Contract sprayers who treat small, steep or wet fields need a six-rotor, battery-powered crop-spraying drone. Tractors can't enter such fields, and walking them with a knapsack is slow. The operator owns a fleet, flies it daily in season and repairs it in its own workshop. Damaged outer parts must therefore come off with hand tools, without disturbing the rest.

A crew of two drives between fields with the machine in a van. One person must fold and unfold it by hand, without tools. The battery is also changed by hand, and the tank is filled by pouring.

The machine meets pesticide, liquid fertiliser, dust, sun and hose washing, at up to 45 °C. It must take the 110° flat-fan tips that the operator already stocks.

The maker builds drones. It has its own assembly, machining, sheet-metal and printing shops, and regular suppliers for castings, forgings, mouldings in plastic and rubber, composites, extrusions, springs, gears and electronics.

| Need | Target or limit |
|---|---|
| Yearly volume | 2,000 |
| Liquid carried | 16 L (16 kg) |
| Total spray rate | at least 3 L/min |
| Swath, flying 2 m above the crop | at least 3.5 m |
| Hover with full tank, a fifth of the charge left | at least 8 min |
| Peak lift over full weight | at least 1.9 |
| Mass with battery, tank empty | at most 25 kg |
| Span over propeller tips | at most 2.6 m |
| Folded, standing | at most 1.15 m across, 0.70 m high |
| Level landing with full tank | 3 g |
| Filler opening | at least 70 mm |

# The design

**What the full tank asks of each rotor**

The mass budget is 20 kg dry and 36 kg at take-off. A piece-by-piece estimate comes to 22.6 kg dry, so I size lift for 38.6 kg. Hover then takes 38.6 × 9.81 / 6 = 63 N per rotor. I load the structure with 147 N per rotor, a little above the calculated peak of 14 kgf.

A 3 g level landing puts 38.6 × 9.81 × 3 / 4 = 284 N on each of four legs.

**Folding into the van**

The rotors stand 814 mm from the centre. With 724 mm propellers, neighbouring discs are 90 mm apart and the span is 2 × (814 + 362) = 2,352 mm. Each arm folds 388 mm out, which leaves 426 mm from fold to rotor.

| Choice | Option | Result |
|---|---|---|
| Fold | Level swing | At 90° the rotor axes lie √(388² + 426²) = 576 mm out: 1,240 mm over the motors, too wide. Swung further it can fit, but its pin stands upright, so the lock shares the bending from thrust |
| | Upward, pin above the arm | Thrust opens the joint, and the folded arms stand about 1.06 m high |
| | **Downward, pin below the arm** | Thrust shuts the joint; about 1,010 mm across |
| Nozzles | Cross boom | One more long part to fold for the van, with brackets of its own |
| | **One under each rotor** | Downwash carries the spray; the arms carry the hoses |
| Tank | Slide-out | Needs rails and a self-closing coupling |
| | **Fixed between the legs** | Refilled in place; the battery rides on top |

The hanging arm sets its own length. The pin is 510.5 mm above the floor, and the lamp's end is 426 + 68 = 494 mm below it, which leaves 16 mm.

**The fold joint**

This 147 N bends the joint with 147 × 0.426 = 63 N·m. Pin and sleeve rim are 48 mm apart, so each carries about 1.3 kN. Two die-cast sleeves butt face to face. Below them a 13.9 mm tongue turns in a 14 mm slot on a 6 mm shoulder screw.

An M5 swing bolt with a lobed knob locks the top. It holds only the arm's own weight, estimated at 90 N on the bolt, and three times that in a 3 g landing. The knob's nose sits 1.5 mm deep in a recess, so the bolt can't swing out until the knob has been backed off.

The inner arm is a 35 × 32 mm aluminium tube, held between two decks by two bolts. Its nominal stress at the outer bolt's holes is 147 × 679 / 926 = 108 MPa, and more at their edges, whose fatigue life has yet to be tested. Crush sleeves carry the bolts' preload past the nylon. The outer tube is carbon: 105 g, against about 197 g for the same tube in aluminium.

**Rotor drive**

Each propeller sits directly on an outrunner of 100 rpm/V.

| | Needed | Available |
|---|---|---|
| Hover, 2,850 rpm | 2.3 N·m | 2.5 N·m rated |
| Peak, 4,200 rpm, about 14 kgf | 5 N·m | 5 N·m peak |
| Phase current (0.095 N·m/A) | 24 A, 53 A peak | plug 30 A, 60 A peak |
| Bearing thrust | 147 N | about 1.5 kN static, 6901 |

The lower bearing sits against a shoulder and takes the thrust. The upper one slides on a wave washer, which preloads both with (1.2 − 0.6) × 54 = 32 N. The bell carries 18 vanes that draw air up through the windings.

A blade pulls an estimated 2.2 kN at peak speed. Its eye has (34 − 12.2) × 10 mm less two flutes, about 199 mm², so it sees 11 MPa on average and more at the hole's edge. The blades fold on 12 mm bushes, clamped between hub and bridge.

**Battery and wiring**

The pack is 12 cells, 44.4 V, 22 Ah and 6 kg. Hover draws about 108 A, with 2 A more for pump and electronics. Peaks reach 350 A, against 380 A for the main plug. A power board in the centre body feeds six sockets.

The leads run inside the arms. A loose coil beyond each fold stores 60 mm of lead for the 33 mm that folding draws.

**Liquid path**

Liquid goes from the strainer through the flow meter and a diaphragm pump to a tee, then through two four-way fittings to six 8 mm hoses under the arms. The tips pass 3.5 L/min at 3 bar; the pump is rated 5 L/min and up to 4 bar. Each nozzle hangs on a silicone link that gives way when it strikes something.

**Legs that also carry the tank**

Four 20 × 17 mm tubes lean out 19.5° to two skids. Without cross bars, only the plastic tank would keep the legs from spreading, and a 3 g landing would bend each leg at its tank clamp with 284 × 0.104 = 30 N·m. Bars 120 mm above the skids cut the moment to 284 × 0.0425 = 12 N·m, or 32 MPa in the tube. The middle of each foam pad lies 118 mm beyond its leg, so the 18 × 15 mm skids see 284 × 118 / 296 = 113 MPa. Clamps on the legs hold the tank.

**Making 2,000 a year**

This volume pays for moulds and casting dies, but plain tubes and plates need none.

| Pieces | Material | Process and what it asks |
|---|---|---|
| Decks, leg sockets, leg clamps, skid tees, knobs, root caps | PA6-GF30 | Injection moulding; draft, ribs, cored bosses |
| Blades | PPA-GF30 | Injection moulding in a hotter mould; draft, cored root |
| Canopy, lamp bodies | ASA | Injection moulding; even walls |
| Hinges, motor mounts and their clamp caps, bells, controller covers, straps, bar tees | Aluminium A380 | Die casting; 2° general draft, stock where machined |
| Tank | HDPE | Rotation moulding; rounded edges, 3 mm wall |
| Tank caps | PP | Injection moulding, threads turned |
| Inner arms, legs, bars, skids, nozzle rods | Aluminium 6061-T6 | Sawn tube, drilled where needed |
| Battery, pump and radar plates, tray | Aluminium 5052-H32 | Laser cut; the battery plate is also bent |
| Hubs, bridges | Aluminium 6061-T6 | Milled; stamped |
| Shafts | Stainless steel 303 | Turned |
| Root and outlet seals, arm bungs, tube grommets | EPDM | Die cut or moulded |

Stators, magnet rings, controllers, bearings, carbon tubes, pump, nozzles, battery, radars, camera and navigation electronics are bought.

**Assembly and repair**

1. Join the decks over the power board, then add legs and inner arms.
2. Pin on the outer arms; fit motor, controller, lamp and nozzle.
3. Raise the dressed tank between the legs; add bars, skids and hoses.
4. Wire the electronics and close the canopy.
5. Strap in the battery and fit the balanced propellers last.

A propeller comes off whole with four screws. An outer arm leaves at its fold pin, but its leads part only at the power board and the flight controller, so canopy and tray must come off first.

**Check against the brief**

The changes called for below, such as the plugs at the controllers and the fold buffers, are not in the model that follows yet, and they hold up its release.

| Target | Verdict |
|---|---|
| 2,000 a year | The chosen processes suit it; a balancing station for 12,000 propellers and 12,000 bells a year must be set up |
| 16 L | To be tested; estimated to fit with under 2 L of air above |
| 3 L/min | 3.5 L/min at 3 bar by ratings; to be tested with hose losses |
| 3.5 m swath | To be tested |
| 8 min hover | 0.8 × 22 × 60 / 110 = 9.6 min; to be tested |
| Lift ratio 1.9 | 6 × 14 / 38.6 = 2.2 calculated; to be tested |
| 25 kg empty | Expected, not shown: 20 kg budget, 22.6 kg by the higher estimate, before plugs and fold buffers; weigh the first machine |
| 2.6 m span | Met, 2.35 m |
| Folded 1.15 × 0.70 m | About 1.01 × 0.63 m without the fold buffers; the width has to be checked with them |
| Folding and battery change by hand | Folding met, by knobs; battery by straps and a plug, if its 2 mm gap under the canopy holds; nothing latches the folded arms, so they must be tied for the drive, with straps still to be added |
| Outer parts off without disturbing the rest | Met for propellers. Missed for motors (controller cover and nozzle clamp come off too), legs (skid and bar tees must be opened and the tank clamp loosened), controllers and outer arms (their leads part under canopy and tray), lamps (glued into the tubes, and their leads part only under the controller cover; each needs screws instead of glue, and a plug just behind it), and the camera (its screws are reached only with the canopy off). Supply and throttle leads must get plugs at each controller, slim enough to draw back through the tube, whose grommet is pressed in without glue for this; the plugs' room under the cover has to be worked out. Question to the buyer: may motors, legs and camera come off as described? |
| 3 g landing | Skids 113 MPa, leg tubes 32 MPa, against a yield of about 240; sockets, tees and tank inserts to be tested |
| 70 mm filler | Met, 80 mm; the canopy overhangs its front 15 mm, so pour from behind |
| Flat-fan tips | The quick caps take 110° tips; by ratings the pump feeds them up to size 02: 6 × 0.79 = 4.7 L/min at 3 bar, against its rated 5; to be tested with hose losses. Question to the buyer: which sizes are in stock? |
| 45 °C, chemicals, dust, sun, washing | To be tested |

Weak spots, all open until changed, worked out or tested:

- Peak torque has no margin, and hover torque under a tenth, so the windings' heat at 45 °C has to be measured. At 44.4 V the motor's no-load speed is only 4,440 rpm, so 4,200 rpm under load may need a fresh pack. A lift ratio of 1.9 takes about 3,920 rpm; down to what charge the pack gives that has to be worked out.
- Blades in PA6-GF30 should bear twice their peak pull at room temperature, but not at 60 °C, so they are moulded in a dearer, heat-resistant nylon (PPA). They have yet to be spun at 60 °C to √2 × 4,200 = 5,940 rpm, which doubles the pull.
- The fold stop yields at an estimated 40 N·m. A dropped arm overloads it, so arms are lowered by hand. The stop is part of the tongue that holds the arm in flight, so a rubber buffer further from the pin must catch the arm before the stop does. Its size has to be worked out within the folded width, since the arm will rest on it short of upright.
- The thick roots of the hinge lugs may be porous; the first castings must be sectioned.
- The controller strap's screws take 0.4 N·m, and its ears yield at an estimated 0.5. A hand-tightened screw easily passes that, so the ears must be thickened.
- The battery plug is the only isolator, and the rotor supply has no fuse. The pack's protection board must cut a short circuit yet pass 350 A. It is set to 500 A, below the 22 × 25 = 550 A that the pack is rated to give and a short exceeds; a smaller overload is not cut, so what plug and leads bear between 380 and 500 A has to be worked out. The setting has to be tested.
- The pack slides out only 2 mm below the canopy's hem. The tank's moulding tolerance has to be reckoned against this gap; if it uses it up, the battery plate's lips must be made lower, so that the pack needs less lift. Cutting the hem higher would gain only 1 mm, as the arm bolts and the camera plug come next.

design.py (build123d, millimetres) builds the pieces and their assembly, and ends with product, the parts list, where each made piece names the folder of its shop programs. Its other words: bodies: what moves as one, the first standing still; joins: how the copies of a body hold; joints: a tree, each at 0 in the pose drawn; stops: copies that meet at the end of a range; cables: drawn only; order: each copy with the way it comes from, and how far; show: about six seconds of the product at work; carries: the load of its use; yearly: how many are made in a year; spec: the ratings, loads, sizes and flows of such a product; drives: what moves each axis; tools: tool points with their payload; balances: it walks, flies, swims or balances. Part 1 of 4:

FILE: design.py
"""Six-rotor crop sprayer, 16 litres: folding arms, fixed tank, two skids. The nose points to -y."""

import collections
import functools
import math
from copy import deepcopy

from build123d import *


Screw = collections.namedtuple("Screw", "d depth pitch start turns play", defaults=[0.15])  # a coarse trapezoidal thread; start is the station of its first ridge
Neck = collections.namedtuple("Neck", "thread high opening seal_gap")  # a neck of the tank, and the room that its cap leaves the seal
Coil = collections.namedtuple("Coil", "wire outer active_coils free_length fitted_length")
FLANK_ANGLE, RELIEF_LAND = 15, 0.3

# ---------------------------------------------------------------- layout
ARMS = 6
ROTOR_R = 814  # centre to rotor axis
HINGE_R = 388  # centre to fold pin
ARM_Z = 538  # arm axes above the floor
ROTOR_ANGLES = (95, -22, 20, 87, -25, 23)
DRAFT = 0.6  # mouldings
CAST_DRAFT, CAST_STOCK = 2, 0.3  # die castings
LEAN = math.tan(math.radians(DRAFT))
CAST_LEAN = math.tan(math.radians(CAST_DRAFT))

# ---------------------------------------------------------------- centre body, about the arm plane
DECK_A, DECK_H, DECK_WALL, DECK_RIB = 150, 28, 3, 2  # twelve sides, centre to flat
WELL_A = 72  # six-sided well for the power board
BAY_H = 12  # low ribs in the nose and tail bays
RING_RIBS = (104, 123)
ROOT_BOLTS = (92, 135)  # stations of the two bolts through each arm
ROOT_SEAT, ROOT_BOSS_D = 24, 13  # bolt heads above the arm plane
CRUSH_D, CRUSH_BORE, CRUSH_HOLE = 7, 5, 7.1  # sleeves round the arm bolts
COLLAR_END = 163.5
ROOT_THREAD = Screw(d=44, depth=1, pitch=3, start=153.5, turns=2)
CANOPY_POSTS = [(x, y) for x in (-30, 30) for y in (-138, 138)]
TRAY_POSTS = [(x, y) for x in (-74, 74) for y in (-43, 43)]
TRAY_L, TRAY_W, TRAY_T, MODULE_X = 162, 100, 2, 47
BOARD_A, BOARD_T, BOARD_Z = 52, 2, -10  # power board
BOARD_POSTS = [(50 * math.cos(a), 50 * math.sin(a)) for a in map(math.radians, (30, 150, 210, 330))]
MAIN_LEADS, LEAD_HOLE = [(-12, 12), (12, 12)], 8  # terminals: plus, minus
MAIN_D, MAIN_PORT_Y, MAIN_PORT_D, TERMINAL_H, LUG_L = 9, 64, 14, 10, 24  # 4 AWG leads; they leave the belly behind the battery
SOCKET_PINS_R, XT60_PINS = BOARD_A - 15.4, (-3.6, 3.6)  # XT60PW board sockets
BELLY_PORT, BELLY_PORT_D, BELLY_LEADS = (0, 50), 16, (4, 2.5, 3, 3, 2.5)  # pump, flow meter, rear radar, ground radar, pump's throttle
CAMERA_PORT, CAMERA_PORT_D, CAMERA_MATE, CAMERA_PLUG_Z = (-13, -139), 8.2, -18, -31  # the camera's socket under the nose
ANTENNA_R, ANTENNA_BAYS = 122, (210, 330)  # two satellite antennas, 211 mm apart
AUX_SOCKETS = [(-13, -8), (13, -8)]  # pump, power module
GASKET_T, GASKET_GAP = 4, 2.7  # the canopy's closed-cell foam, free and squeezed
CANOPY_A, CANOPY_WALL, CANOPY_EDGE = 164, 2, 4
CANOPY_HEM, CANOPY_SHOULDER, CANOPY_TOP = -36, 35, 93
VENT_Y, VENT_D, CHANNEL_Z = 56, 8, 80
CAMERA_Z, CAMERA_SCREWS = 0, (-26, 26)
CAP_D, CAP_FLANGE, CAP_START, CAP_END = 50, 58, 151, 168

# ---------------------------------------------------------------- arm; x runs outward from the fold pin
TUBE_D, TUBE_BORE, TUBE_END = 35, 32, 42  # inner and outer arm; the outer one ends beyond the rotor axis
INNER_START = 76
SLEEVE_R, INNER_SLEEVE_L, OUTER_SLEEVE_L = 20.5, 45, 52  # the hinge's halves butt at x = 0
SLEEVE_DRAFT, CORE_DRAFT, POCKET_DRAFT = 0.7, 1.3, 3
SOCKET_D, SOCKET_FLOOR, SOCKET_LEAD = TUBE_D + 0.3, 6, 0.6  # bored, with room for the glue
THROAT_D, BUTT_BORE = 29, 33  # the leads' way flares toward the butt face
DOWEL_D, DOWEL_L, DOWEL_INSET = 4, 40, 9  # a cross pin near each sleeve's mouth clocks the tube and backs up its glue
DOWELS_X = (DOWEL_INSET - INNER_SLEEVE_L, OUTER_SLEEVE_L - DOWEL_INSET)
PIN_Z, PIN_D, PIN_PLAY = -27.5, 6, 0.04  # the fold pin lies level under the arm, so that thrust shuts the joint
EAR_R, KNUCKLE_R, LUG_FLANK = 6.5, 6, 36  # the V of the pivot lug; degrees from upright
FORK_W, SLOT_W, TONGUE_W = 25, 14, 13.9
TONGUE_CORE = 2.4  # a cast slot parts the tongue into two blades
HEEL, FOLD = EAR_R + 0.3, 90  # the tongue's heel meets the slot's floor when the arm hangs
HEEL_TOP, HEEL_FOOT = -5.5, -9  # the heel's pad, from the pin
CHEEK_Z = PIN_Z + HEEL
LOCK_Z, LOCK_TOP, LOCK_W, LOCK_WEB, OUTER_LUG_L = 33, 39, 14, 7, 10  # a swing bolt on the inner half drops into a slotted lug on the outer
LOCK_D, LOCK_L, LOCK_THREAD_L, LOCK_PITCH, SWING_EYE_D, SWING_EYE_T = 5, 35, 16, 0.8, 12, 6  # DIN 444 eye bolt
SWING_X, SWING, SWING_PLAY = -7, 181.5, 0.3  # it swings over until its knob lies on the inner sleeve
SWING_PIN_HOLE = 4.98  # a press fit for the ISO 2338 5 m6 pin
LOCK_SEAT, LOCK_NOSE_D, LOCK_FREE = 1.5, 10, 4  # the knob's nose sits in a recess, and is free after so many turns
KNOB_R, KNOB_LOBES, LOBE_R, KNOB_CORE_R, KNOB_NECK_D, KNOB_HEAD, KNOB_END = 12, 5, 3.5, 8, 12, 19, 29
LEAD_D, SIGNAL_D = 4.2, 2.5  # 12 AWG silicone lead; small cores in one sheath
LEAD_WAYS = [(6.8, -2.6, LEAD_D), (6.8, 2.6, LEAD_D), (10.9, 0, SIGNAL_D)]  # minus, plus and throttle: beside the root bolts, and low in the hinge
HOSE_D, SUCTION_D, HOSE_Z, HOSE_ASIDE = 8, 12, -31, 23  # the hose passes behind the pivot lug
BAND_W = 6  # hose clips
BANDS_R = (268, HINGE_R + OUTER_SLEEVE_L + BAND_W / 2 + 1, 656)

# ---------------------------------------------------------------- pod; origin on the arm axis under the rotor
MOTOR_R, DISH_Z, DISH_TOP, CAST_WALL = 44, 19, 36, 2.2
SADDLE_L, SADDLE_R, SPLIT = 36, 20.2, 0.5  # half length; half the pinch gap
PINCH_SCREWS = [(x, y) for x in (-14, 14) for y in (-23, 23)]
PINCH_SEAT = -9
CLAMP_SEAMS, SEAM_W, SEAM_DEPTH = (-24, 0, 24), 1.4, 0.6
CLOCK_X, CLOCK_D = -28, 6  # a peg in the saddle sets the rotor upright on the tube
BEARING_D, BEARING_OD, BEARING_W = 12, 24, 6  # 6901
BEARINGS_Z, WASHER5_T = (22.5, 47), 1.2
WAVES, WAVE_D, WAVE_BORE, WAVE_T, WAVE_GAP = 3, 23.6, 19, 0.3, 0.6  # the wave washer under the upper bearing, and its room
TOWER_D, TOWER_TOP = 30, 56
STATOR_D, STATOR_Z, STATOR_H, SLOTS, POLES = 81, 37, 20, 36, 42
RING_Z, SPIGOT_END, RING_TOP, RING_BORE, BELL_TOP = 36.6, 57.4, 59.5, 85, 65
VANES, VANE_T, VANE_Z, LID_R, LID_Z = 18, 2, 61, 39.5, 63  # the bell is a fan: air leaves by the slit round its lid
PHASE_Z, PHASE_D, PHASES = 28, 6, (-7.2, 0, 7.2)  # the motor's three leads, each in its own bush
HUB_T, HUB_W, HUB_LUG, PIVOT_X = 6.5, 20, 8, 28
HUB_SCREWS = [(x, y) for x in (-8, 8) for y in (-15, 15)]  # beside the bridge, so that the propeller comes off whole
PILOT_D = 16
ROOT_T, ROOT_R = 10, 17  # a blade pulls 2.2 kN at 4,200 rpm: 11 MPa on the eye's net section, 47 at the hole's edge
FLUTE_W, FLUTE_DEPTH, FLUTE_PITCH = 2, 4.6, 4.6  # the root is cored from below
WASHER_T, BRIDGE_T, BRIDGE_L, BRIDGE_W, BRIDGE_HOLE = 1, 2.5, 88, 20, 5.2
SPRING_GAP, BUSH_D, BUSH_BORE = 0.7, 12, 5.1  # room for the spring washer; the bush that the blade turns on
BUSH_L = WASHER_T + ROOT_T + SPRING_GAP
BLADE_Z = BELL_TOP + HUB_T + WASHER_T + ROOT_T / 2
BRIDGE_Z = BELL_TOP + HUB_T + BUSH_L
BLADE_FOLD = 100  # degrees, until the root meets a hub screw
BLADE = [  # from the pivot: station, leading edge, trailing edge, thickness, edge land, pitch angle, rise, camber
    (19, 14, -14, ROOT_T - 0.3, ROOT_T - 0.4, 0, 0, 0), (35, 15, -16, 6.4, 3.6, 6, 0, 0.6), (52, 20, -27, 5.6, 1.4, 16, 0.5, 1.8), (72, 24, -38, 5.2, 1, 20, 1, 3),
    (95, 24, -38, 4.8, 1, 18, 1, 3.1), (125, 23, -36, 4.4, 1, 15.5, 1, 3), (165, 21, -32, 4, 1, 13, 1, 2.7), (210, 19, -27, 3.5, 1, 11, 1, 2.3),
    (255, 16, -23, 3, 1, 9.5, 1, 2), (295, 13, -20, 2.6, 1, 8.5, 1, 1.6), (320, 9, -18, 2.2, 1, 7.5, 1, 1.2), (334, 0, -16, 1.8, 1, 7, 1, 0.6)]
ESC_START, ESC_W, ESC_HEM, ESC_TOP, ESC_NECK, ESC_WALL = -146, 21, 12, 41, 33, 1.6
ESC_FOOT_X, ESC_FOOT_Y, ESC_FOOT_T = -58, 11, 1.2  # the cover's nose stands on the tube on two feet
STRAP_W, STRAP_SEAT = 10, -8.5
STRAP_SCREWS = [(ESC_START + STRAP_W / 2, y) for y in (-23, 23)]  # tightened to 0.4 N m
LEAD_SLOT_X, LEAD_SLOT_L, LEAD_SLOT_W, GROMMET_TOP = -118, 24, 15, 19.5
GROMMET_WAYS = [(0, -3.2, LEAD_D), (0, 3.2, LEAD_D), (-7, 0, SIGNAL_D), (7, 0, SIGNAL_D)]  # minus, plus, throttle, lamp
LAMP_D, LAMP_END, LENS_END, LAMP_BOARD_X, LAMP_BOARD_D, LAMP_BOARD_T = 38, 53, 68, 50, 29, 1.6
WEEP_W = 4  # a notch under the tube's end and the lamp's plug drains the hanging arm
FOOT_Z, FOOT_T, FOOT_L, FOOT_SCREWS = -26, 3, 31, (-24, 24)
LINK_TOP, SPIGOT_TIP, LINK_END, LINK_D = -40, -58, -98, 19
ROD_D, ROD_TOP, ROD_END = 14, -78, -160
NOZZLE_END, TIP_END = -188, -208
COUPLER_AT, COUPLER_TILT = (-42, 0, -74), 38

# ---------------------------------------------------------------- landing gear
SKID_X, SKID_Z, SKID_D, SKID_L = 282, 18, 18, 570
FOAM_D, FOAM_BORE, FOAM_L, FOAM_Y = 36, 17, 140, 108
LEG_D, LEG_Y, LEG_LEAN, TUBE_WALL = 20, 60, 19.5, 1.5
LEG_COS, LEG_TAN = math.cos(math.radians(LEG_LEAN)), math.tan(math.radians(LEG_LEAN))
BELLY_Z = ARM_Z - DECK_H
LEG_TOP_X = SKID_X - (BELLY_Z - SKID_Z) * LEG_TAN
LEG_RUN = (BELLY_Z - SKID_Z) / LEG_COS  # skid axis to belly, along the leg
LEG_START, LEG_END, LEG_BOLT = 12, LEG_RUN - 5, 28
LEG_SCREWS = [(x, y) for x in (-13, 13) for y in (-19, 19)]
BAR_Z, BAR_D = 138, 18
BAR_X = SKID_X - (BAR_Z - SKID_Z) * LEG_TAN
BAR_L = round(2 * (BAR_X - 15))
CLAMP_Z, CLAMP_FOOT, CLAMP_SCREWS, CLAMP_H = 312, 15, (-20, 20), 13
PLUG_Z = 440
TEE_WALL, TEE_LUG, SKID_TEE_L, BAR_TEE_L = 3, 5, (23, 40), (19, 36)  # half the run, and the branch
SKID_TEE_SCREWS = [(-17.5, 17), (17.5, 17)]  # along the skid, up the leg
BAR_TEE_SCREWS = [(23, 17), (-10.5, 17.5)]  # up the leg, inward

# ---------------------------------------------------------------- tank and what it carries
TANK_WALL, TANK_EDGE = 3, 9
TANK_FLOOR, TANK_WAIST, TANK_TOP, HUMP_TOP = 164, 293, 379, 446
TANK_FRONT, TANK_REAR = -195, 258
BOWL_X, FOOT_X, FOOT_FRONT, FOOT_EDGE = 138, 37, -130, 6  # half widths of the bowl and of the flat foot under it
SHOULDER_Y, SHOULDER_LOW, SHOULDER_TOP = 106, 259, 330  # a shoulder stands out from each side to the legs
INSERT_FLANGE, INSERT_FLANGE_D, INSERT_D, INSERT_L, INSERT_SKIN = 2, 13, 9, 10, 3.2  # flanged M5 inserts, heat-set in blind pockets
INSERT_GRIP, INSERT_ROOM = 0.08, 1  # a pocket is narrower than the root of the knurl, and deeper than its insert
SPARE_D, SPARE_L = 5.5, 7  # flush M4 inserts for accessories
TANK_X = SKID_X - (TANK_WAIST - SKID_Z) * LEG_TAN - (CLAMP_FOOT + INSERT_FLANGE) / LEG_COS
END_LEAN, CHIN_LEAN, TAIL_LEAN = 4, 26, 58  # degrees from upright
SEAL_T, SEAL_GAP = 2, 1.7  # flat rubber, free and squeezed
LINER_T, LINER_GAP = 3, 2  # the filler cap's closed-cell foam, free and squeezed
FILLER_Y = 189
FILLER = Neck(Screw(d=94, depth=2, pitch=6, start=6, turns=1.5, play=0.5), high=21, opening=80, seal_gap=LINER_GAP)
OUTLET = Neck(Screw(d=46, depth=1.6, pitch=5, start=5.5, turns=1.5, play=0.3), high=19, opening=21, seal_gap=SEAL_GAP)
BATTERY_W, BATTERY_L, BATTERY_H, BATTERY_FRONT = 180, 236, 108, -190
PLATE_T, PAD_T = 2, 1.5
PLATE_Z = TANK_TOP + INSERT_FLANGE
LIP_H, LIP_PLAY, LIP_R = 7, 0.5, 2  # the pack drops in between bent lips
PLATE_LIPS = [  # heading, the pack's face, and the stretches along it
    (-90, -BATTERY_FRONT, [(-75, -35), (35, 75)]), (90, BATTERY_FRONT + BATTERY_L, [(-75, -35), (35, 75)]),
    (0, BATTERY_W / 2, [(-80, -30)]), (180, BATTERY_W / 2, [(30, 80)])]
PLATE_SCREWS = [(x, y) for x in (-102, 102) for y in (-100, 30)]
PLATE_HOLE, PLATE_WASHER_T = 8, 2  # wide holes under thick washers take up the tank's shrinkage
STRAPS_Y = (-140, 0)  # one each side of the pack's middle
PUMP_PLATE_T = 4
PUMP_PLATE_SCREWS = [(x, y) for x in (-46, 46) for y in (-28, 28)]
PUMP_SCREWS = [(x, y) for x in (-31, 31) for y in (-42, 8)]
PUMP_AXIS_Z, PUMP_PORT_X, PUMP_PORT_Y, PUMP_ELBOW_X = 31, 28, -30, 118
SUCTION_BORE, BARB_L, PUSH_IN = 8, 16, 14  # 12 x 8 tube goes over the barbs, and so deep into a push-in fitting
RADAR_SCREWS = [(x, y) for x in (-37, 37) for y in (-18, 18)]
RADAR_PLATE_T, RADAR_BOLTS = 2, (-20, 20)  # the ground radar hangs behind the tank's foot
BRACKET_X, BRACKET_T, BRACKET_PIN_X, BRACKET_PIN_D, BRACKET_PIN_L, BRACKET_PIN_TOP = -137, 24, -12, 3, 32, 20  # on the rear bar
BAR_PIN_HOLE = 2.98  # a press fit for the bracket's ISO 2338 3 m6 pin, in both walls of the bar
BRACKET_BOSSES, BRACKET_BOSS_D, BRACKET_BOSS_H = [(x, -19) for x in (-15, 15)], 17, 2
METER_X = 108

X, Y, Z = Vector(1, 0, 0), Vector(0, 1, 0), Vector(0, 0, 1)
ADD, CUT, KEEP = Mode.ADD, Mode.SUBTRACT, Mode.INTERSECT


# ================================================================ sketches and features
def polygon(points, plane=Plane.XY, r=0):
    with BuildSketch(plane) as sketch:
        Polygon(*points, align=None)
        if r:
            fillet(sketch.vertices(), r)
    return sketch.sketch


def oblong(u0, u1, v0, v1, plane=Plane.XY, r=0):
    (u0, u1), (v0, v1) = sorted((u0, u1)), sorted((v0, v1))
    return polygon([(u0, v0), (u1, v0), (u1, v1), (u0, v1)], plane, r)


def regular(sides, apothem):
    """Corners of a regular outline that has a flat toward +x."""
    r = apothem / math.cos(math.pi / sides)
    return [(r * math.cos(a), r * math.sin(a)) for a in ((2 * k + 1) * math.pi / sides for k in range(sides))]


def facing(at, way):
    return Plane(origin=at, z_dir=way)


def turn(profile, plane=Plane.XY, mode=ADD):
    """Revolves (radius, height) points about the plane's normal."""
    section = polygon(profile, Plane(plane.origin, x_dir=plane.x_dir, z_dir=-plane.y_dir))
    revolve(section, Axis(plane.origin, plane.z_dir), mode=mode)


def boss(d, places, way, length, lean=0.0, mode=ADD):
    """Round bosses or pins, d across at each place and narrowing by lean along the way."""
    with Locations(*[facing(at, way) for at in places]):
        foot = (Align.CENTER, Align.CENTER, Align.MIN)
        if lean:
            Cone(d / 2, d / 2 - lean * length, length, align=foot, mode=mode)
        else:
            Cylinder(d / 2, length, align=foot, mode=mode)


def block(x0, x1, y0, y1, z0, z1, r=0, taper=0, mode=ADD):
    """A rectangle at z0, drawn to z1."""
    extrude(oblong(x0, x1, y0, y1, Plane.XY.offset(z0), r), z1 - z0, taper=taper, mode=mode)


def ribs(lines, z0, z1, t, taper=DRAFT):
    with BuildPart(mode=Mode.PRIVATE) as net:
        feet = []
        for a, b in lines:
            run = Vector(b) - Vector(a)
            feet.append(oblong(0, run.length, -t / 2, t / 2, Plane(Vector(a) + Z * z0, x_dir=run, z_dir=Z)).face())
        extrude(feet, z1 - z0, taper=taper)
    return net.part


def spun(point, angle):
    return tuple(Vector(point).rotate(Axis.Z, angle))[:2]


def hole(at, along, d, depth, **more):
    """A drilled hole; tap and tap_depth if it is threaded, ream if it is reamed."""
    return dict(at=tuple(Vector(at)), along=tuple(Vector(along)), d=d, depth=depth, **more)


def drill(holes):
    for h in holes:
        r, point = h.get("ream", h["d"]) / 2, 0.3 * h["d"]
        mouth = [(h["tap"] / 2, 0), (h["tap"] / 2, h["tap_depth"]), (r, h["tap_depth"])] if "tap" in h else [(r, 0)]
        turn([(0, 0), *mouth, (r, h["depth"]), (0, h["depth"] + point)], facing(h["at"], h["along"]), CUT)


def core_r(screw):
    return screw.d / 2 - screw.depth


def ridge_width(screw, r, play=0):
    """Along the axis, at a radius; with play it is the nut's groove."""
    return screw.pitch / 2 - 0.1 + 1.5 * play - 2 * (r - screw.d / 2 + screw.depth / 2) * math.tan(math.radians(FLANK_ANGLE))


def ridges(screw, halves, play=0):
    """The ridge about z, one solid for each half turn; the first starts at +x."""
    foot, crest = core_r(screw) - 0.3, screw.d / 2 + play
    corners = [(r, side * ridge_width(screw, r, play) / 2) for r, side in ((foot, -1), (crest, -1), (crest, 1), (foot, 1))]
    advance = lambda angle: Pos(0, 0, screw.pitch * angle / 360) * Rot(0, 0, angle)
    with BuildPart(mode=Mode.PRIVATE) as coil:
        loft([polygon(corners, Plane(advance(angle) * Plane.XZ.location)) for angle in range(0, 181, 15)])
    return [Pos(0, 0, screw.start) * advance(180 * k) * deepcopy(coil.part) for k in halves]


def male_ridges(screw):
    return ridges(screw, range(round(2 * screw.turns)))


def cut_nut(screw, relief, shift=0):
    """Bore, relief and groove of a nut whose origin lies at the station shift."""
    start, end = (z - shift for z in relief)
    boss(2 * (core_r(screw) + screw.play), [(0, 0, 0)], Z, start, mode=CUT)
    boss(screw.d + 2 * screw.play + 0.2, [(0, 0, start)], Z, end - start, mode=CUT)
    first, last = (math.floor(2 * (z + shift - screw.start) / screw.pitch) for z in (-screw.pitch / 2, start + screw.pitch / 2))
    for coil in ridges(screw, range(first, last + 1), screw.play):
        add(Pos(0, 0, -shift) * coil, mode=CUT)


def thread(male, d, pitch, start, end):
    return {"male": male, "d": d, "pitch": pitch, "from": list(Vector(start)), "to": list(Vector(end))}


def tapped(holes):
    pitch = {3: 0.5, 4: 0.7, 5: 0.8, 6: 1}
    return [thread(False, h["tap"], pitch[h["tap"]], h["at"], Vector(h["at"]) + Vector(h["along"]) * h["tap_depth"]) for h in holes if "tap" in h]


def facet(at, heading, lean):
    """A face through a point; it looks toward heading (0 is +x) and leans back from upright (90 is a roof, -90 a floor)."""
    h, b = math.radians(heading), math.radians(lean)
    return Vector(at), Vector(math.cos(h) * math.cos(b), math.sin(h) * math.cos(b), math.sin(b))


def on_facet(plane_facet, u, up):
    """A frame on a facet, z outward: u to the right as seen from outside, up along its slope."""
    at, normal = plane_facet
    across = Z.cross(normal).normalized()
    return Plane(at + across * u + normal.cross(across) * up, x_dir=across, z_dir=normal)


def paired(facets):
    return [*facets, *[(Vector(-p.X, p.Y, p.Z), Vector(-n.X, n.Y, n.Z)) for p, n in facets]]


def faceted(facets, edge, grow=0):
    """A block trimmed to the facets, all edges rounded; grow moves its whole skin outward."""
    with BuildPart(mode=Mode.PRIVATE) as body:
        Box(1400, 1400, 1400)
        for at, normal in facets:
            split(bisect_by=facing(at, normal).offset(-edge), keep=Keep.BOTTOM)
        offset(amount=edge + grow, kind=Kind.ARC)
    return body.part


# ================================================================ centre body
ARM_ANGLES = [360 / ARMS * k for k in range(ARMS)]
LEG_BOSSES = [(sx * (LEG_TOP_X + x), sy * (LEG_Y + y)) for x, y in LEG_SCREWS for sx in (1, -1) for sy in (1, -1)]
ROOT_BOSSES = [spun((r, 0), a) for a in ARM_ANGLES for r in ROOT_BOLTS]
DECK_PEGS, PEG_D = [(0, -113), (0, 113)], 5
DECK_SPRUE = (0, 95, 0)  # a dimple in the lower deck clears the scar of the upper one's sprue
HUMP_Y = TUBE_D / 2 + 2  # ribs along the arm troughs


def at_height(points, z):
    return [(x, y, z) for x, y in points]


def trough(d, plane):
    """Half of a round arm's section."""
    with BuildSketch(plane) as half:
        Circle(d / 2)
        split(bisect_by=Plane.XZ, keep=Keep.BOTTOM)
    return half.sketch


def arm_plane(angle, r):
    return Plane(spun((r, 0), angle), x_dir=spun((0, 1), angle), z_dir=spun((1, 0), angle))


def bay_ribs(angle):
    half = lambda u: u * math.tan(math.pi / 6) - HUMP_Y / math.cos(math.pi / 6)
    lines = [((WELL_A / math.cos(math.pi / 6) + 1.5, 0), (DECK_A - 2, 0)), *[((u, -half(u)), (u, half(u))) for u in RING_RIBS]]
    return [(spun(a, angle), spun(b, angle)) for a, b in lines]


@functools.cache
def deck_shell():
    """What both decks share: plate, rim, well wall, six arm troughs and their ribs. z points away from the joint."""
    with BuildPart() as shell:
        extrude(polygon(regular(12, DECK_A)), DECK_H, taper=DRAFT)
        with BuildPart(mode=CUT) as room:
            extrude(polygon(regular(12, DECK_A - DECK_WALL), Plane.XY.offset(DECK_H)), DECK_WALL - DECK_H, taper=DRAFT)
            extrude(polygon(regular(6, WELL_A + DECK_WALL + 0.3)), DECK_H, taper=DRAFT, mode=CUT)
            fillet(room.faces().sort_by(Axis.Z)[0].edges(), DECK_WALL / 2)
        for angle in ARM_ANGLES:
            extrude(trough(TUBE_D + 2 * DECK_WALL, arm_plane(angle, WELL_A + 1)), DECK_A - WELL_A - 2)
        along = [((WELL_A + 1.5, y), (DECK_A - 2, y)) for y in (-HUMP_Y, HUMP_Y)]
        across = [((r, -HUMP_Y), (r, HUMP_Y)) for r in RING_RIBS]
        add(ribs([(spun(a, angle), spun(b, angle)) for angle in ARM_ANGLES for a, b in along + across], 1, DECK_H, DECK_RIB))
    return shell.part


def insert_seats(d, seat, places, way, depth):
    """Straight for the length of a heat-set insert, then cored on with draft."""
    boss(d, places, way, seat, mode=CUT)
    boss(d, [Vector(at) + way * seat for at in places], way, depth - seat, 2 * LEAN, CUT)


def half_collar(half):
    """Each deck has one half of the thread for each root cap: 0 the upper, 1 the lower."""
    with BuildPart(mode=Mode.PRIVATE) as collar:
        extrude(trough(2 * core_r(ROOT_THREAD), Plane.YZ.offset(DECK_A - 1)), COLLAR_END - DECK_A + 1)
        add([Plane.YZ.location * Rot(0, 0, 180 * half) * coil for coil in ridges(ROOT_THREAD, range(half, 2 * ROOT_THREAD.turns, 2))])
    return collar.part


def seat_arms(collar):
    """Adds the half collars; cuts the troughs, the lead ways behind their stops, and the bolt holes."""
    add([Rot(0, 0, angle) * deepcopy(collar) for angle in ARM_ANGLES])
    for angle in ARM_ANGLES:
        extrude(trough(TUBE_D, arm_plane(angle, INNER_START)), COLLAR_END, mode=CUT)
        extrude(trough(TUBE_D - 4, arm_plane(angle, WELL_A - 2)), 10, mode=CUT)
    boss(CRUSH_HOLE, at_height(ROOT_BOSSES, TUBE_BORE / 2), Z, DECK_H, -LEAN, CUT)


def make_upper_deck():
    with BuildPart() as deck:
        add(deck_shell())
        add(ribs([line for angle in (30, 150, 210, 330) for line in bay_ribs(angle)], 1, DECK_H, DECK_RIB))
        add(ribs([line for angle in (90, 270) for line in bay_ribs(angle)], 1, BAY_H, DECK_RIB))
        boss(ROOT_BOSS_D, at_height(ROOT_BOSSES, TUBE_D / 2), Z, ROOT_SEAT - TUBE_D / 2, LEAN)
        boss(10, at_height(CANOPY_POSTS, 1), Z, DECK_H - 1, LEAN)
        boss(8, at_height(TRAY_POSTS, 1), Z, DECK_H - 1, LEAN)
        extrude(polygon(regular(6, WELL_A)), DECK_H, taper=DRAFT, mode=CUT)
        seat_arms(half_collar(0))
        insert_seats(5, 8, at_height(CANOPY_POSTS, DECK_H), -Z, 25)  # M4
        insert_seats(4, 6, at_height(TRAY_POSTS, DECK_H), -Z, 24)  # M3
        boss(PEG_D + 0.3, at_height(DECK_PEGS, 0), Z, BAY_H, mode=CUT)
        boss(CAMERA_PORT_D, [(*CAMERA_PORT, 0)], Z, DECK_WALL, mode=CUT)
    return deck.part


def make_lower_deck():
    """Drawn upside down: z points to the floor."""
    with BuildPart() as deck:
        add(deck_shell())
        (x0, y0), (x1, y1) = [(LEG_TOP_X + x, LEG_Y + y) for x, y in (LEG_SCREWS[0], LEG_SCREWS[-1])]
        grid = [((WELL_A + 1.5, y0), (DECK_A - 3, y0)), ((68, y1), (x1, y1)), ((x0, HUMP_Y), (x0, 116)), ((x1, HUMP_Y), (x1, y1))]
        mirrored = [[(sx * x, sy * y) for x, y in line] for line in grid for sx in (1, -1) for sy in (1, -1)]
        add(ribs(mirrored + bay_ribs(90) + bay_ribs(270), 1, DECK_H, DECK_RIB))
        boss(ROOT_BOSS_D, at_height(ROOT_BOSSES, TUBE_D / 2), Z, DECK_H - TUBE_D / 2, LEAN)
        boss(10, at_height(LEG_BOSSES, 1), Z, DECK_H - 1, LEAN)
        extrude(polygon(regular(6, WELL_A)), DECK_H - DECK_WALL, taper=DRAFT, mode=CUT)
        boss(8.5, at_height(BOARD_POSTS, DECK_H - 1), -Z, DECK_H - 1 + BOARD_Z, LEAN)
        boss(PEG_D, at_height(DECK_PEGS, 0), -Z, 3, LEAN)
        boss(8, [DECK_SPRUE], Z, 0.8, 1, CUT)
        seat_arms(half_collar(1))
        insert_seats(5, 8, at_height(LEG_BOSSES, DECK_H), -Z, 25)  # M4
        insert_seats(4, 6, at_height(BOARD_POSTS, -BOARD_Z), Z, 14)  # M3
        boss(MAIN_PORT_D, [(x, MAIN_PORT_Y, DECK_H) for x, _ in MAIN_LEADS], -Z, DECK_WALL, mode=CUT)
        boss(BELLY_PORT_D, at_height([BELLY_PORT], DECK_H), -Z, DECK_WALL, mode=CUT)
        boss(CAMERA_PORT_D, [(-CAMERA_PORT[0], CAMERA_PORT[1], 0)], Z, DECK_WALL, mode=CUT)
    return deck.part


ROOF = [
    *[facet(Vector(spun((CANOPY_A, 0), a)) + Z * CANOPY_HEM, a, 1.2) for a in range(0, 360, 30)],
    facet((0, 0, CANOPY_HEM - 30), 0, -90), facet((0, 0, CANOPY_TOP), 0, 90),
    facet((0, -CANOPY_A, CANOPY_SHOULDER), -90, 70.5), facet((0, CANOPY_A, CANOPY_SHOULDER), 90, 52),
    *paired([facet((CANOPY_A, 0, CANOPY_SHOULDER + 2), 0, 49), facet((142, -82, CANOPY_SHOULDER + 7), -30, 55),
             facet((142, 82, CANOPY_SHOULDER + 3), 30, 46), facet((82, 142, CANOPY_SHOULDER + 3), 60, 46)])]
CHANNEL = [
    facet((0, -CANOPY_A, CANOPY_SHOULDER - 1), 90, -75), facet((0, 0, 130), 0, 90), facet((0, -190, 0), -90, 0), facet((0, 30, 0), 90, 0),
    *paired([facet((44, -CANOPY_A, CANOPY_SHOULDER), 15, -25)])]
GUTTER = [facet((0, 0, CHANNEL_Z), 0, -90), facet((0, 0, 125), 0, 90), facet((0, -30, 0), -90, 0),
          facet((0, 190, 0), 90, 0), *paired([facet((22, 0, CHANNEL_Z), 0, -25)])]
SCOOP = [
    facet((CANOPY_A, 0, CANOPY_SHOULDER + 5), 180, -70), facet((70, 0, CANOPY_TOP), 183, -30), facet((0, 0, 130), 0, 90), facet((190, 0, 0), 0, 0),
    facet((90, -92, 62), -68, -35), facet((150, 34, 45), 86, -35)]


@functools.cache
def canopy_form(inset):
    """The canopy as a solid, inset under its skin: twelve-sided skirt, faceted roof, a channel down the middle and a scoop over each side arm."""
    scoop = faceted(SCOOP, 2, inset)
    with BuildPart() as form:
        add(faceted(ROOF, CANOPY_EDGE, -inset))
        for hollow in (faceted(CHANNEL, 2, inset), faceted(GUTTER, 2, inset), scoop, scoop.mirror(Plane.YZ)):
            add(hollow, mode=CUT)
    return form.part


def arch(angle, r, start):
    """A notch for a root cap, open at the hem."""
    with BuildSketch(arm_plane(angle, start)) as notch:
        Circle(r)
        Polygon((r, 0), (-r, 0), (-r - 2, CANOPY_HEM - 4), (r + 2, CANOPY_HEM - 4), align=None)
    return notch.sketch


ARCH_R, WELL_D, WELL_HOLE = CAP_D / 2 + 1.5, 8.8, 5
SEAL_RIB_A, SEAL_RIB_T, SEAL_RIB_H = DECK_A - 1.7, 1.2, 40
CAMERA_FRAME = on_facet(ROOF[9], 0, CAMERA_Z - CANOPY_HEM)
CANOPY_HOLES = [
    hole((0, VENT_Y, CANOPY_TOP + 0.2), -Z, VENT_D, CANOPY_TOP - CHANNEL_Z + CANOPY_WALL + 1),
    *[hole(CAMERA_FRAME.from_local_coords((x, 0, 0)), -CAMERA_FRAME.z_dir, d, CANOPY_WALL + 1) for x, d in ((CAMERA_SCREWS[0], 3.4), (0, 12), (CAMERA_SCREWS[1], 3.4))]]


def make_canopy(drilled=True):
    with BuildPart() as canopy:
        add(canopy_form(0))
        with BuildPart(mode=CUT):
            add(canopy_form(CANOPY_WALL))
            boss(WELL_D + 3.2, at_height(CANOPY_POSTS, DECK_H), Z, 40, -LEAN, CUT)
        with BuildPart():  # a rib all round bears on the gasket
            crest = Plane.XY.offset(DECK_H + GASKET_GAP)
            extrude(polygon(regular(12, SEAL_RIB_A + SEAL_RIB_T / 2), crest), SEAL_RIB_H, taper=-DRAFT)
            extrude(polygon(regular(12, SEAL_RIB_A - SEAL_RIB_T / 2), crest), SEAL_RIB_H, taper=DRAFT, mode=CUT)
            add(canopy_form(CANOPY_WALL / 2), mode=KEEP)
        boss(WELL_D, at_height(CANOPY_POSTS, DECK_H + CANOPY_WALL), Z, 40, -LEAN, CUT)  # screw wells
        boss(WELL_HOLE, at_height(CANOPY_POSTS, DECK_H), Z, CANOPY_WALL, mode=CUT)
        split(bisect_by=Plane.XY.offset(CANOPY_HEM))
        for angle in ARM_ANGLES:
            extrude(arch(angle, ARCH_R, CANOPY_A - 8), 12, mode=CUT)
        if drilled:
            drill(CANOPY_HOLES)
    return canopy.part


GASKET_OUTSIDE, GASKET_INSIDE = DECK_A + 0.5, DECK_A - 4.5  # on the deck's rim


def make_canopy_gasket():
    with BuildPart() as gasket:
        extrude(polygon(regular(12, GASKET_OUTSIDE), r=2), GASKET_T)
        extrude(polygon(regular(12, GASKET_INSIDE), r=2), GASKET_T, mode=CUT)
    return gasket.part


def make_tray():
    with BuildPart() as tray:
        block(-TRAY_L / 2, TRAY_L / 2, -TRAY_W / 2, TRAY_W / 2, 0, TRAY_T, r=6)
        boss(3.4, at_height(TRAY_POSTS, 0), Z, TRAY_T, mode=CUT)
        for x, half_width, half_length in ((-MODULE_X, 13, 19), (0, 16, 28), (MODULE_X, 13, 19)):
            block(x - half_width, x + half_width, -half_length, half_length, 0, TRAY_T, r=4, mode=CUT)
    return tray.part


def make_power_board():
    with BuildPart() as board:
        extrude(polygon(regular(6, BOARD_A)), BOARD_T)
        boss(3.2, at_height(BOARD_POSTS, 0), Z, BOARD_T, mode=CUT)
        boss(LEAD_HOLE, at_height(MAIN_LEADS, 0), Z, BOARD_T, mode=CUT)
        boss(1.8, [(x + u, y, 0) for x, y in AUX_SOCKETS for u in (-2.5, 2.5)], Z, BOARD_T, mode=CUT)
        boss(2.7, at_height([spun((SOCKET_PINS_R, y), a) for a in ARM_ANGLES for y in XT60_PINS], 0), Z, BOARD_T, mode=CUT)
    return board.part


CAP_SEAT, ROOT_SEAL_D, ROOT_SEAL_BORE = COLLAR_END + SEAL_GAP - CAP_START, 2 * core_r(ROOT_THREAD) - 0.6, TUBE_D - 0.8
ROOT_RELIEF = (CAP_START + CAP_SEAT - 5.5, CAP_START + CAP_SEAT - RELIEF_LAND)


def make_root_cap(threaded=True):
    """Axis z, from the arm's station CAP_START outward."""
    length, seat, cored = CAP_END - CAP_START, CAP_SEAT, core_r(ROOT_THREAD) - 0.1
    with BuildPart() as cap:
        turn([(cored, 0), (CAP_D / 2 - 0.5, 0), (CAP_D / 2 - 0.3, seat), (CAP_FLANGE / 2, seat), (CAP_FLANGE / 2 - 0.03, length - 0.8),
              (CAP_FLANGE / 2 - 0.8, length), (18.8, length), (18.8, seat), (cored - seat * LEAN, seat)])
        add(ribs([(spun((CAP_D / 2 - 1.5, 0), a), spun((CAP_D / 2 + 0.8, 0), a)) for a in range(0, 360, 12)], seat, 0.5, 2.4))
        if threaded:
            cut_nut(ROOT_THREAD, ROOT_RELIEF, CAP_START)  # cut, not moulded
    return cap.part


def make_root_seal():
    return sleeve_of(ROOT_SEAL_D, ROOT_SEAL_BORE, 0, SEAL_T)


# ================================================================ arm
INNER_END = HINGE_R - SOCKET_FLOOR
CRUSH_L = ROOT_SEAT + DECK_H - 0.1


def dowel_hole(x, r):
    return hole((x, -r, 0), Y, DOWEL_D + 0.1, 2 * r + 1)


INNER_ARM_HOLES = [*[hole((r, 0, TUBE_D / 2), -Z, CRUSH_HOLE, TUBE_D + 1) for r in ROOT_BOLTS], dowel_hole(HINGE_R + DOWELS_X[0], TUBE_D / 2)]


def make_inner_arm():
    with BuildPart() as arm:
        add(sleeve_of(TUBE_D, TUBE_BORE, INNER_START, INNER_END, Plane.YZ))
        drill(INNER_ARM_HOLES)
    return arm.part


def make_crush_sleeve():  # runs through both decks and the arm: a dowel, and solid metal for its bolt to clamp
    return sleeve_of(CRUSH_D, CRUSH_BORE, 0, CRUSH_L)


BUNG_T, BUNG_WEB, RUBBER_GRIP = 5, 1.6, 0.3
BUNG_D = TUBE_BORE + 2 * RUBBER_GRIP


def make_arm_bung():  # shuts the inner arm against spray and anchors the leads; the slits that let them in are left off
    with BuildPart() as bung:
        boss(BUNG_D, [(0, 0, 0)], -Z, BUNG_T, CAST_LEAN)
        with BuildPart(mode=CUT):
            boss(BUNG_D - 4.8, [(0, 0, -BUNG_WEB)], -Z, BUNG_T - BUNG_WEB, -CAST_LEAN)
            block(2.5, BUNG_D, -7, 7, 0, -BUNG_T, r=3, taper=2, mode=CUT)
        for y, z, d in LEAD_WAYS:
            boss(d - RUBBER_GRIP, [(y, z, 0)], -Z, BUNG_T, -LEAN, CUT)
    return bung.part


PIN_HOLE = hole((0, -FORK_W / 2, PIN_Z), Y, PIN_D - 0.2, FORK_W + 2, ream=PIN_D)
INNER_HINGE_HOLES = [dowel_hole(DOWELS_X[0], SLEEVE_R), PIN_HOLE, hole((SWING_X, -LOCK_W / 2, LOCK_Z), Y, LOCK_D - 0.2, LOCK_W + 2, ream=SWING_PIN_HOLE)]
OUTER_HINGE_HOLES = [dowel_hole(DOWELS_X[1], SLEEVE_R), PIN_HOLE]
LUG_REACH = 18  # the V's flank runs out in the sleeve


def slope(degrees):
    return math.tan(math.radians(degrees))


def pivot_lug(side, r, width, heel=0):
    """Half a V under the sleeve that lies toward side, round about the pin; as cast, with stock on its cheeks."""
    root, (x, z) = 5 - SLEEVE_R - PIN_Z, spun((r, 0), -LUG_FLANK)
    half = width / 2 + CAST_STOCK + 2 * EAR_R * CAST_LEAN
    with BuildPart(mode=Mode.PRIVATE) as lug:
        with BuildSketch(Plane((0, 0, PIN_Z), x_dir=X, z_dir=-Y)):
            Circle(r)
            Polygon(*[(0, root), (0, 0), (side * x, z), (side * (x + (root - z) * slope(LUG_FLANK)), root)][::side], align=None)
            if heel:
                Polygon((0, 0), (-r, 0), (-heel, HEEL_TOP), (-heel, HEEL_FOOT), (0, HEEL_FOOT - 0.5), (x, z), align=None)
        extrude(amount=width, both=True)
        extrude(oblong(-half, half, 2 * PIN_Z, 0, Plane.YZ), LUG_REACH, both=True, taper=CAST_DRAFT, mode=KEEP)
    return lug.part


def lock_ears():
    """Two ears that hold the swing bolt's pin."""
    r = LOCK_TOP - LOCK_Z
    with BuildPart(mode=Mode.PRIVATE) as ears:
        for side in (1, -1):
            extrude(oblong(side * (SWING_EYE_T + SWING_PLAY) / 2, side * LOCK_W / 2, TUBE_D / 2, LOCK_TOP, Plane.YZ, 0.8), SWING_X - r - 2, taper=CORE_DRAFT)
        with BuildSketch(Plane.XZ) as outline:
            Polygon((1, 0), (1, LOCK_TOP + 0.3), (SWING_X - r + 0.5, LOCK_TOP + 0.3), (SWING_X - r - 1.5, 0), align=None)
            fillet(outline.vertices().group_by(Axis.Y)[-1].sort_by(Axis.X)[0], r)
        extrude(amount=LOCK_W, both=True, mode=KEEP)
    return ears.part


def lock_lug():
    """A slot for the swing bolt, and behind it the recess for the knob's nose."""
    half = [(LOCK_WEB / 2, TUBE_D / 2), (LOCK_WEB / 2, LOCK_Z - 8), (LOCK_W / 2, LOCK_Z - 4), (LOCK_W / 2, LOCK_TOP)]
    with BuildPart(mode=Mode.PRIVATE) as lug:
        extrude(polygon(half + [(-y, z) for y, z in half[::-1]], Plane.YZ, 0.8), OUTER_LUG_L, taper=CORE_DRAFT)
        with BuildSketch(Plane.YZ):
            with Locations((0, LOCK_Z - LOCK_D / 2 - 0.03 + LOCK_W / 2)):
                SlotOverall(LOCK_W, LOCK_D + SWING_PLAY, rotation=90)
        extrude(amount=OUTER_LUG_L, taper=-CAST_DRAFT, mode=CUT)
        boss(LOCK_NOSE_D + 0.7, [(OUTER_LUG_L, 0, LOCK_Z)], -X, LOCK_SEAT, 0.1, CUT)
    return lug.part


def hinge_half(side, length, lugs, machined):
    """A round sleeve from the butt face toward side, with its pivot lug below and its lock lug on top."""
    along, stock = facing((0, 0, 0), X * side), 0 if machined else CAST_STOCK
    bore, lead = SOCKET_D / 2 - stock, 2 * (SOCKET_LEAD + stock)
    floor = bore if machined else bore - (length - lead - SOCKET_FLOOR) * slope(CORE_DRAFT)
    with BuildPart(mode=Mode.PRIVATE) as half:
        boss(2 * SLEEVE_R, [(0, 0, 0)], X * side, length, slope(SLEEVE_DRAFT))
        add(lugs)
        turn([(0, 0), (BUTT_BORE / 2, 0), (THROAT_D / 2 - stock / 3, SOCKET_FLOOR + stock), (floor, SOCKET_FLOOR + stock), (bore, length - lead),
              (SOCKET_D / 2 + SOCKET_LEAD, length), (0, length)], along, CUT)
    return half.part


def core_lug(side, half_width):
    """A cast slot through the pivot lug; its floor lies lower under the sleeve, where the draft raises it."""
    for reach, floor in ((side * LUG_REACH, CHEEK_Z - 1), (-side * LUG_REACH, CHEEK_Z)):
        extrude(oblong(-half_width, half_width, 2 * PIN_Z, floor, Plane.YZ), reach, taper=-POCKET_DRAFT, mode=CUT)


def mill_cheeks(width):
    for side in (1, -1):
        block(-LUG_REACH, LUG_REACH, side * width / 2, side * width, CHEEK_Z, 2 * PIN_Z, mode=CUT)


def make_inner_hinge(machined=True):
    """The fork, and the ears of the swing bolt."""
    cored = SLOT_W / 2 - CAST_STOCK - 2 * EAR_R * slope(POCKET_DRAFT)
    with BuildPart() as hinge:
        add(hinge_half(-1, INNER_SLEEVE_L, [pivot_lug(-1, EAR_R, FORK_W), lock_ears()], machined))
        core_lug(-1, cored)
        if machined:
            block(-LUG_REACH, LUG_REACH, -SLOT_W / 2, SLOT_W / 2, CHEEK_Z, 2 * PIN_Z, mode=CUT)
            mill_cheeks(FORK_W)
            drill(INNER_HINGE_HOLES)
    return hinge.part


def make_outer_hinge(machined=True):
    """The tongue with its heel, and the lug that the knob draws in."""
    with BuildPart() as hinge:
        add(hinge_half(1, OUTER_SLEEVE_L, [pivot_lug(1, KNUCKLE_R, TONGUE_W, HEEL), lock_lug()], machined))
        core_lug(1, TONGUE_CORE / 2)
        if machined:
            mill_cheeks(TONGUE_W)
            drill(OUTER_HINGE_HOLES)
    return hinge.part


KNOB_START = OUTER_LUG_L - LOCK_SEAT
KNOB_NUT_AF, KNOB_NUT_H = 7.96, 4  # the pocket grips an ISO 7040 M5 nut

def make_lock_knob():
    """Axis z, along the arm from the butt face. The nylon ring of its nut keeps it from shaking loose."""
    head, lobes = KNOB_END - KNOB_HEAD, [spun((0, KNOB_R - LOBE_R), 360 / KNOB_LOBES * k) for k in range(KNOB_LOBES)]
    with BuildPart() as knob:
        for z, inset in ((KNOB_HEAD, 0), (KNOB_END - 1, 0.2), (KNOB_END, 1)):
            with BuildSketch(Plane.XY.offset(z)) as star:
                Circle(KNOB_CORE_R - inset)
                with Locations(*lobes):
                    Circle(LOBE_R - inset)
                fillet([v for v in star.vertices() if abs(math.hypot(v.X, v.Y) - KNOB_CORE_R + inset) < 0.01], 1.5 + inset)
        loft(ruled=True)
        turn([(0, KNOB_START), (LOCK_NOSE_D / 2, KNOB_START), (LOCK_NOSE_D / 2 + 0.05, OUTER_LUG_L + 0.5), (KNOB_NECK_D / 2, OUTER_LUG_L + 1),
              (KNOB_NECK_D / 2 + 0.1, KNOB_HEAD - 3), (KNOB_CORE_R - 1, KNOB_HEAD), (0, KNOB_HEAD)])
        boss(2.6, at_height(lobes, KNOB_HEAD), Z, head - 3, 2 * LEAN, CUT)
        boss(12, [(0, 0, KNOB_END)], -Z, 0.8, 1.5, CUT)
        pocket = [spun(p, 30) for p in regular(6, KNOB_NUT_AF / 2)]
        extrude(polygon(pocket, Plane.XY.offset(KNOB_HEAD)), KNOB_NUT_H, mode=CUT)
        extrude(polygon(pocket, Plane.XY.offset(KNOB_HEAD + KNOB_NUT_H)), head, taper=-2, mode=CUT)
        boss(LOCK_D + SWING_PLAY, [(0, 0, KNOB_HEAD)], -Z, KNOB_HEAD, -LEAN, CUT)
    return knob.part


def make_hose_clip():
    with BuildPart() as band:
        with BuildSketch(Plane.YZ):
            Circle(TUBE_D / 2 + 1.6)
            with Locations((0, HOSE_Z)):
                Circle(HOSE_D / 2 + 2)
            Polygon((-2, -10), (-2, HOSE_Z), (2, HOSE_Z), (2, -10), align=None)
            Circle(TUBE_D / 2 - 0.4, mode=CUT)
            with Locations((0, HOSE_Z)):
                Circle(HOSE_D / 2, mode=CUT)
        extrude(amount=BAND_W / 2, both=True)
    return band.part


def lead_slot(grow, z):
    with BuildSketch(Plane((LEAD_SLOT_X, 0, z))) as slot:
        SlotOverall(LEAD_SLOT_L + 2 * grow, LEAD_SLOT_W + 2 * grow)
    return slot.sketch


def make_arm_tube():
    """Roll-wrapped carbon tube, in the pod's frame."""
    pin = HINGE_R - ROTOR_R
    with BuildPart() as tube:
        add(sleeve_of(TUBE_D, TUBE_BORE, pin + SOCKET_FLOOR, TUBE_END, Plane.YZ))
        extrude(lead_slot(0, 0), TUBE_D, mode=CUT)
        drill([dowel_hole(pin + DOWELS_X[1], TUBE_D / 2)])
        boss(CLOCK_D, [(CLOCK_X, 0, 0)], Z, TUBE_D, mode=CUT)
        with BuildSketch(Plane((TUBE_END, 0, 0))):
            SlotOverall(2 * WEEP_W, WEEP_W)
        extrude(amount=-TUBE_D, mode=CUT)
    return tube.part


GROMMET_FOOT, GROMMET_FLANGE = 12.5, 2


def make_tube_grommet():  # lines the tube's slot and grips each lead; the slits that let them in are left off
    with BuildPart() as grommet:
        extrude(lead_slot(GROMMET_FLANGE, GROMMET_TOP), GROMMET_FOOT - GROMMET_TOP, taper=1)
        along_tube(TUBE_D / 2, ESC_START, 0, CUT)
        extrude(lead_slot(RUBBER_GRIP, GROMMET_TOP), GROMMET_FOOT - GROMMET_TOP, taper=1)
        chamfer(grommet.faces().sort_by(Axis.Z)[0].edges(), 0.8)
        for x, y, d in GROMMET_WAYS:
            boss(d - RUBBER_GRIP, [(LEAD_SLOT_X + x, y, GROMMET_TOP)], -Z, GROMMET_TOP - GROMMET_FOOT, -LEAN, CUT)
    return grommet.part


# ================================================================ rotor pod
PINCH_HOLES = [hole((x, y, SPLIT), Z, 3.3, 13, tap=4, tap_depth=10) for x, y in PINCH_SCREWS]
PHASE_HOLES = [hole((-MOTOR_R - 1, y, PHASE_Z), X, PHASE_D, 6) for y in PHASES]
DRAIN_HOLES = [hole((*spun((0, side * 34.5), a), DISH_Z), Z, 8, CAST_WALL + 0.5) for side in (1, -1) for a in (-42, -16, 0, 16, 42)]  # air in, water out
SEAT_TOP, BEARING_SEAT, SLIDING_SEAT = BEARINGS_Z[1] + BEARING_W, BEARING_OD - 0.01, BEARING_OD + 0.01  # for 6901 bearings: M7 below, H7 above
SHOULDERS_Z, WAIST_BORE = (BEARINGS_Z[0] + BEARING_W, BEARINGS_Z[1] - WAVE_GAP), 21  # the lower bearing takes the thrust, the upper one floats on its washer


def along_tube(r, x0, x1, mode=ADD):
    boss(2 * r, [(x0, 0, 0)], X, x1 - x0, mode=mode)


def make_motor_mount(machined=True):
    """Upper half of the tube clamp, motor base and bearing tower in one casting."""
    floor, stock = DISH_Z + CAST_WALL, 0 if machined else CAST_STOCK
    with BuildPart() as mount:
        turn([(0, DISH_Z), (MOTOR_R - 2, DISH_Z), (MOTOR_R - 0.6, DISH_Z + 1.5), (MOTOR_R, DISH_TOP), (0, DISH_TOP)])
        block(-SADDLE_L, SADDLE_L, -SADDLE_R - 0.7, SADDLE_R + 0.7, DISH_Z, SPLIT, taper=CAST_DRAFT)
        boss(9.6, at_height(PINCH_SCREWS, DISH_Z), -Z, DISH_Z - SPLIT, CAST_LEAN)
        turn([(0, floor), (MOTOR_R - 4.2, floor), (MOTOR_R - 3, floor + 1.2), (MOTOR_R - 2.3, DISH_TOP), (0, DISH_TOP)], mode=CUT)
        with BuildPart(mode=CUT):  # cored beside the tube
            for end in (1, -1):
                for side in (1, -1):
                    block(end * 10, end * (SADDLE_L - 3.5), side * 8, side * (SADDLE_R - 2), floor, 11, r=1.5, taper=CAST_DRAFT)
            along_tube(SADDLE_R, -SADDLE_L, SADDLE_L, CUT)
            boss(TOWER_D + 5.4, [(0, 0, 0)], Z, floor, CAST_LEAN, CUT)
        r = TOWER_D / 2 + stock
        turn([(0, floor - 1), (r + 1.8 - stock, floor - 1), (r + 1.3 - stock, STATOR_Z), (r + (0 if machined else 0.5), STATOR_Z),
              (r, TOWER_TOP - 0.5 - stock), (TOWER_D / 2 - 0.5, TOWER_TOP), (0, TOWER_TOP)])
        along_tube(TUBE_D / 2, -MOTOR_R, MOTOR_R, CUT)
        turn([(0, DISH_Z), (CLOCK_D / 2, DISH_Z), (CLOCK_D / 2 - 0.1, TUBE_BORE / 2), (CLOCK_D / 2 - 0.7, TUBE_BORE / 2 - 0.8), (0, TUBE_BORE / 2 - 0.8)], Plane((CLOCK_X, 0, 0)))
        for x in CLAMP_SEAMS:
            for side in (1, -1):
                block(x - SEAM_W / 2, x + SEAM_W / 2, side * (SADDLE_R + 0.7 - SEAM_DEPTH), side * (SADDLE_R + 1), DISH_Z, SPLIT, taper=-CAST_DRAFT, mode=CUT)
        seat, mouth, waist, (low, high) = BEARING_SEAT / 2 - stock, BEARING_OD / 2 + 0.4, WAIST_BORE / 2 - stock, SHOULDERS_Z
        upper = SLIDING_SEAT / 2 - stock
        turn([(0, 0), (mouth + 0.4, 0), (mouth, BEARINGS_Z[0] - 1.2), (seat, BEARINGS_Z[0] - 0.5 + 1.7 * stock), (seat - stock / 3, low - stock), (waist, low - stock),
              (waist - stock, high + stock), (upper - stock / 3, high + stock), (upper, SEAT_TOP + 0.5 - 1.7 * stock), (mouth, SEAT_TOP + 1.2), (mouth + 0.1, TOWER_TOP),
              (0, TOWER_TOP)], mode=CUT)
        if machined:
            drill(PINCH_HOLES + PHASE_HOLES + DRAIN_HOLES)
    return mount.part


CAP_HOLES = [hole((x, 0, FOOT_Z), Z, 2.5, 10, tap=3, tap_depth=9.5) for x in FOOT_SCREWS]


def half_clamp(x0, x1, screws, boss_d, hole_d, seat):
    """Lower half of a tube clamp, with its screw lugs."""
    with BuildPart(mode=Mode.PRIVATE) as half:
        with BuildPart():
            along_tube(SADDLE_R, x0 - 1, x1 + 1)
            block(x0, x1, -25, 25, -SPLIT, -25, taper=CAST_DRAFT, mode=KEEP)
        for x, y in screws:
            with BuildSketch(Plane.XY.offset(-SPLIT)):
                with Locations((x, y - math.copysign(4, y))):
                    SlotCenterToCenter(8, boss_d, rotation=90)
            extrude(amount=seat + SPLIT, taper=CAST_DRAFT)
        along_tube(TUBE_D / 2, x0 - 1, x1 + 1, CUT)
        boss(hole_d, at_height(screws, -SPLIT), -Z, -seat - SPLIT, -CAST_LEAN, CUT)
        boss(boss_d - 1.4, at_height(screws, seat), -Z, 15, -CAST_LEAN, CUT)
    return half.part


def make_clamp_cap(drilled=True):
    with BuildPart() as cap:
        add(half_clamp(-SADDLE_L, SADDLE_L, [(x, y) for x, y in PINCH_SCREWS], 9, 4.4, PINCH_SEAT))
        for x in CLAMP_SEAMS:
            r = SADDLE_R - SEAM_DEPTH
            turn([(r, x - SEAM_W / 2), (r + 1, x - SEAM_W), (r + 1, x + SEAM_W), (r, x + SEAM_W / 2)], Plane.YZ, CUT)
        boss(7.6, [(x, 0, -TUBE_D / 2 - 1) for x in FOOT_SCREWS], -Z, -FOOT_Z - TUBE_D / 2 - 1, CAST_LEAN)
        add(ribs([((FOOT_SCREWS[0], 0), (FOOT_SCREWS[1], 0)), ((0, -8), (0, 8))], -TUBE_D / 2 - 0.5, FOOT_Z, 2.6, CAST_DRAFT))
        if drilled:
            drill(CAP_HOLES)
    return cap.part


def make_esc_strap():
    with BuildPart() as strap:
        add(half_clamp(ESC_START, ESC_START + STRAP_W, STRAP_SCREWS, 7.6, 3.3, STRAP_SEAT))
    return strap.part


ESC_HOLES = [hole((x, y, SPLIT), Z, 2.5, 9.5, tap=3, tap_depth=8.5) for x, y in STRAP_SCREWS]


@functools.cache
def esc_form(inset):
    top = [facet((0, 0, ESC_TOP), 0, 90), facet((-62, 0, ESC_TOP), 0, 56), facet((ESC_START + 4, 0, ESC_TOP), 180, 45)]
    walls = [facet((ESC_START, 0, SPLIT), 180, CAST_DRAFT), facet((0, 0, -10), 0, -90), facet((-20, 0, 0), 0, 0),
             *[f for side in (1, -1) for f in (facet((0, side * ESC_W, ESC_HEM), side * 90, CAST_DRAFT), facet((0, side * (ESC_W - 3), ESC_TOP), side * 90, 45))]]
    with BuildPart() as form:
        add(faceted(top + walls, 2.6, -inset))
        with BuildPart():  # neck over the phase leads
            extrude(polygon([(-14 + inset, 0), (14 - inset, 0), (12.5 - inset, ESC_NECK - inset), (inset - 12.5, ESC_NECK - inset)],
                            Plane.YZ.offset(-60), 3.5 - inset), 30)
    return form.part


def under_hem():
    """All that lies below the cover's edge, which steps down to the strap at its inner end."""
    step, start = ESC_START + STRAP_W, ESC_START - 40
    return polygon([(start, -40), (start, SPLIT), (step, SPLIT), (step + 1, ESC_HEM), (0, ESC_HEM), (0, -40)], Plane.XZ)
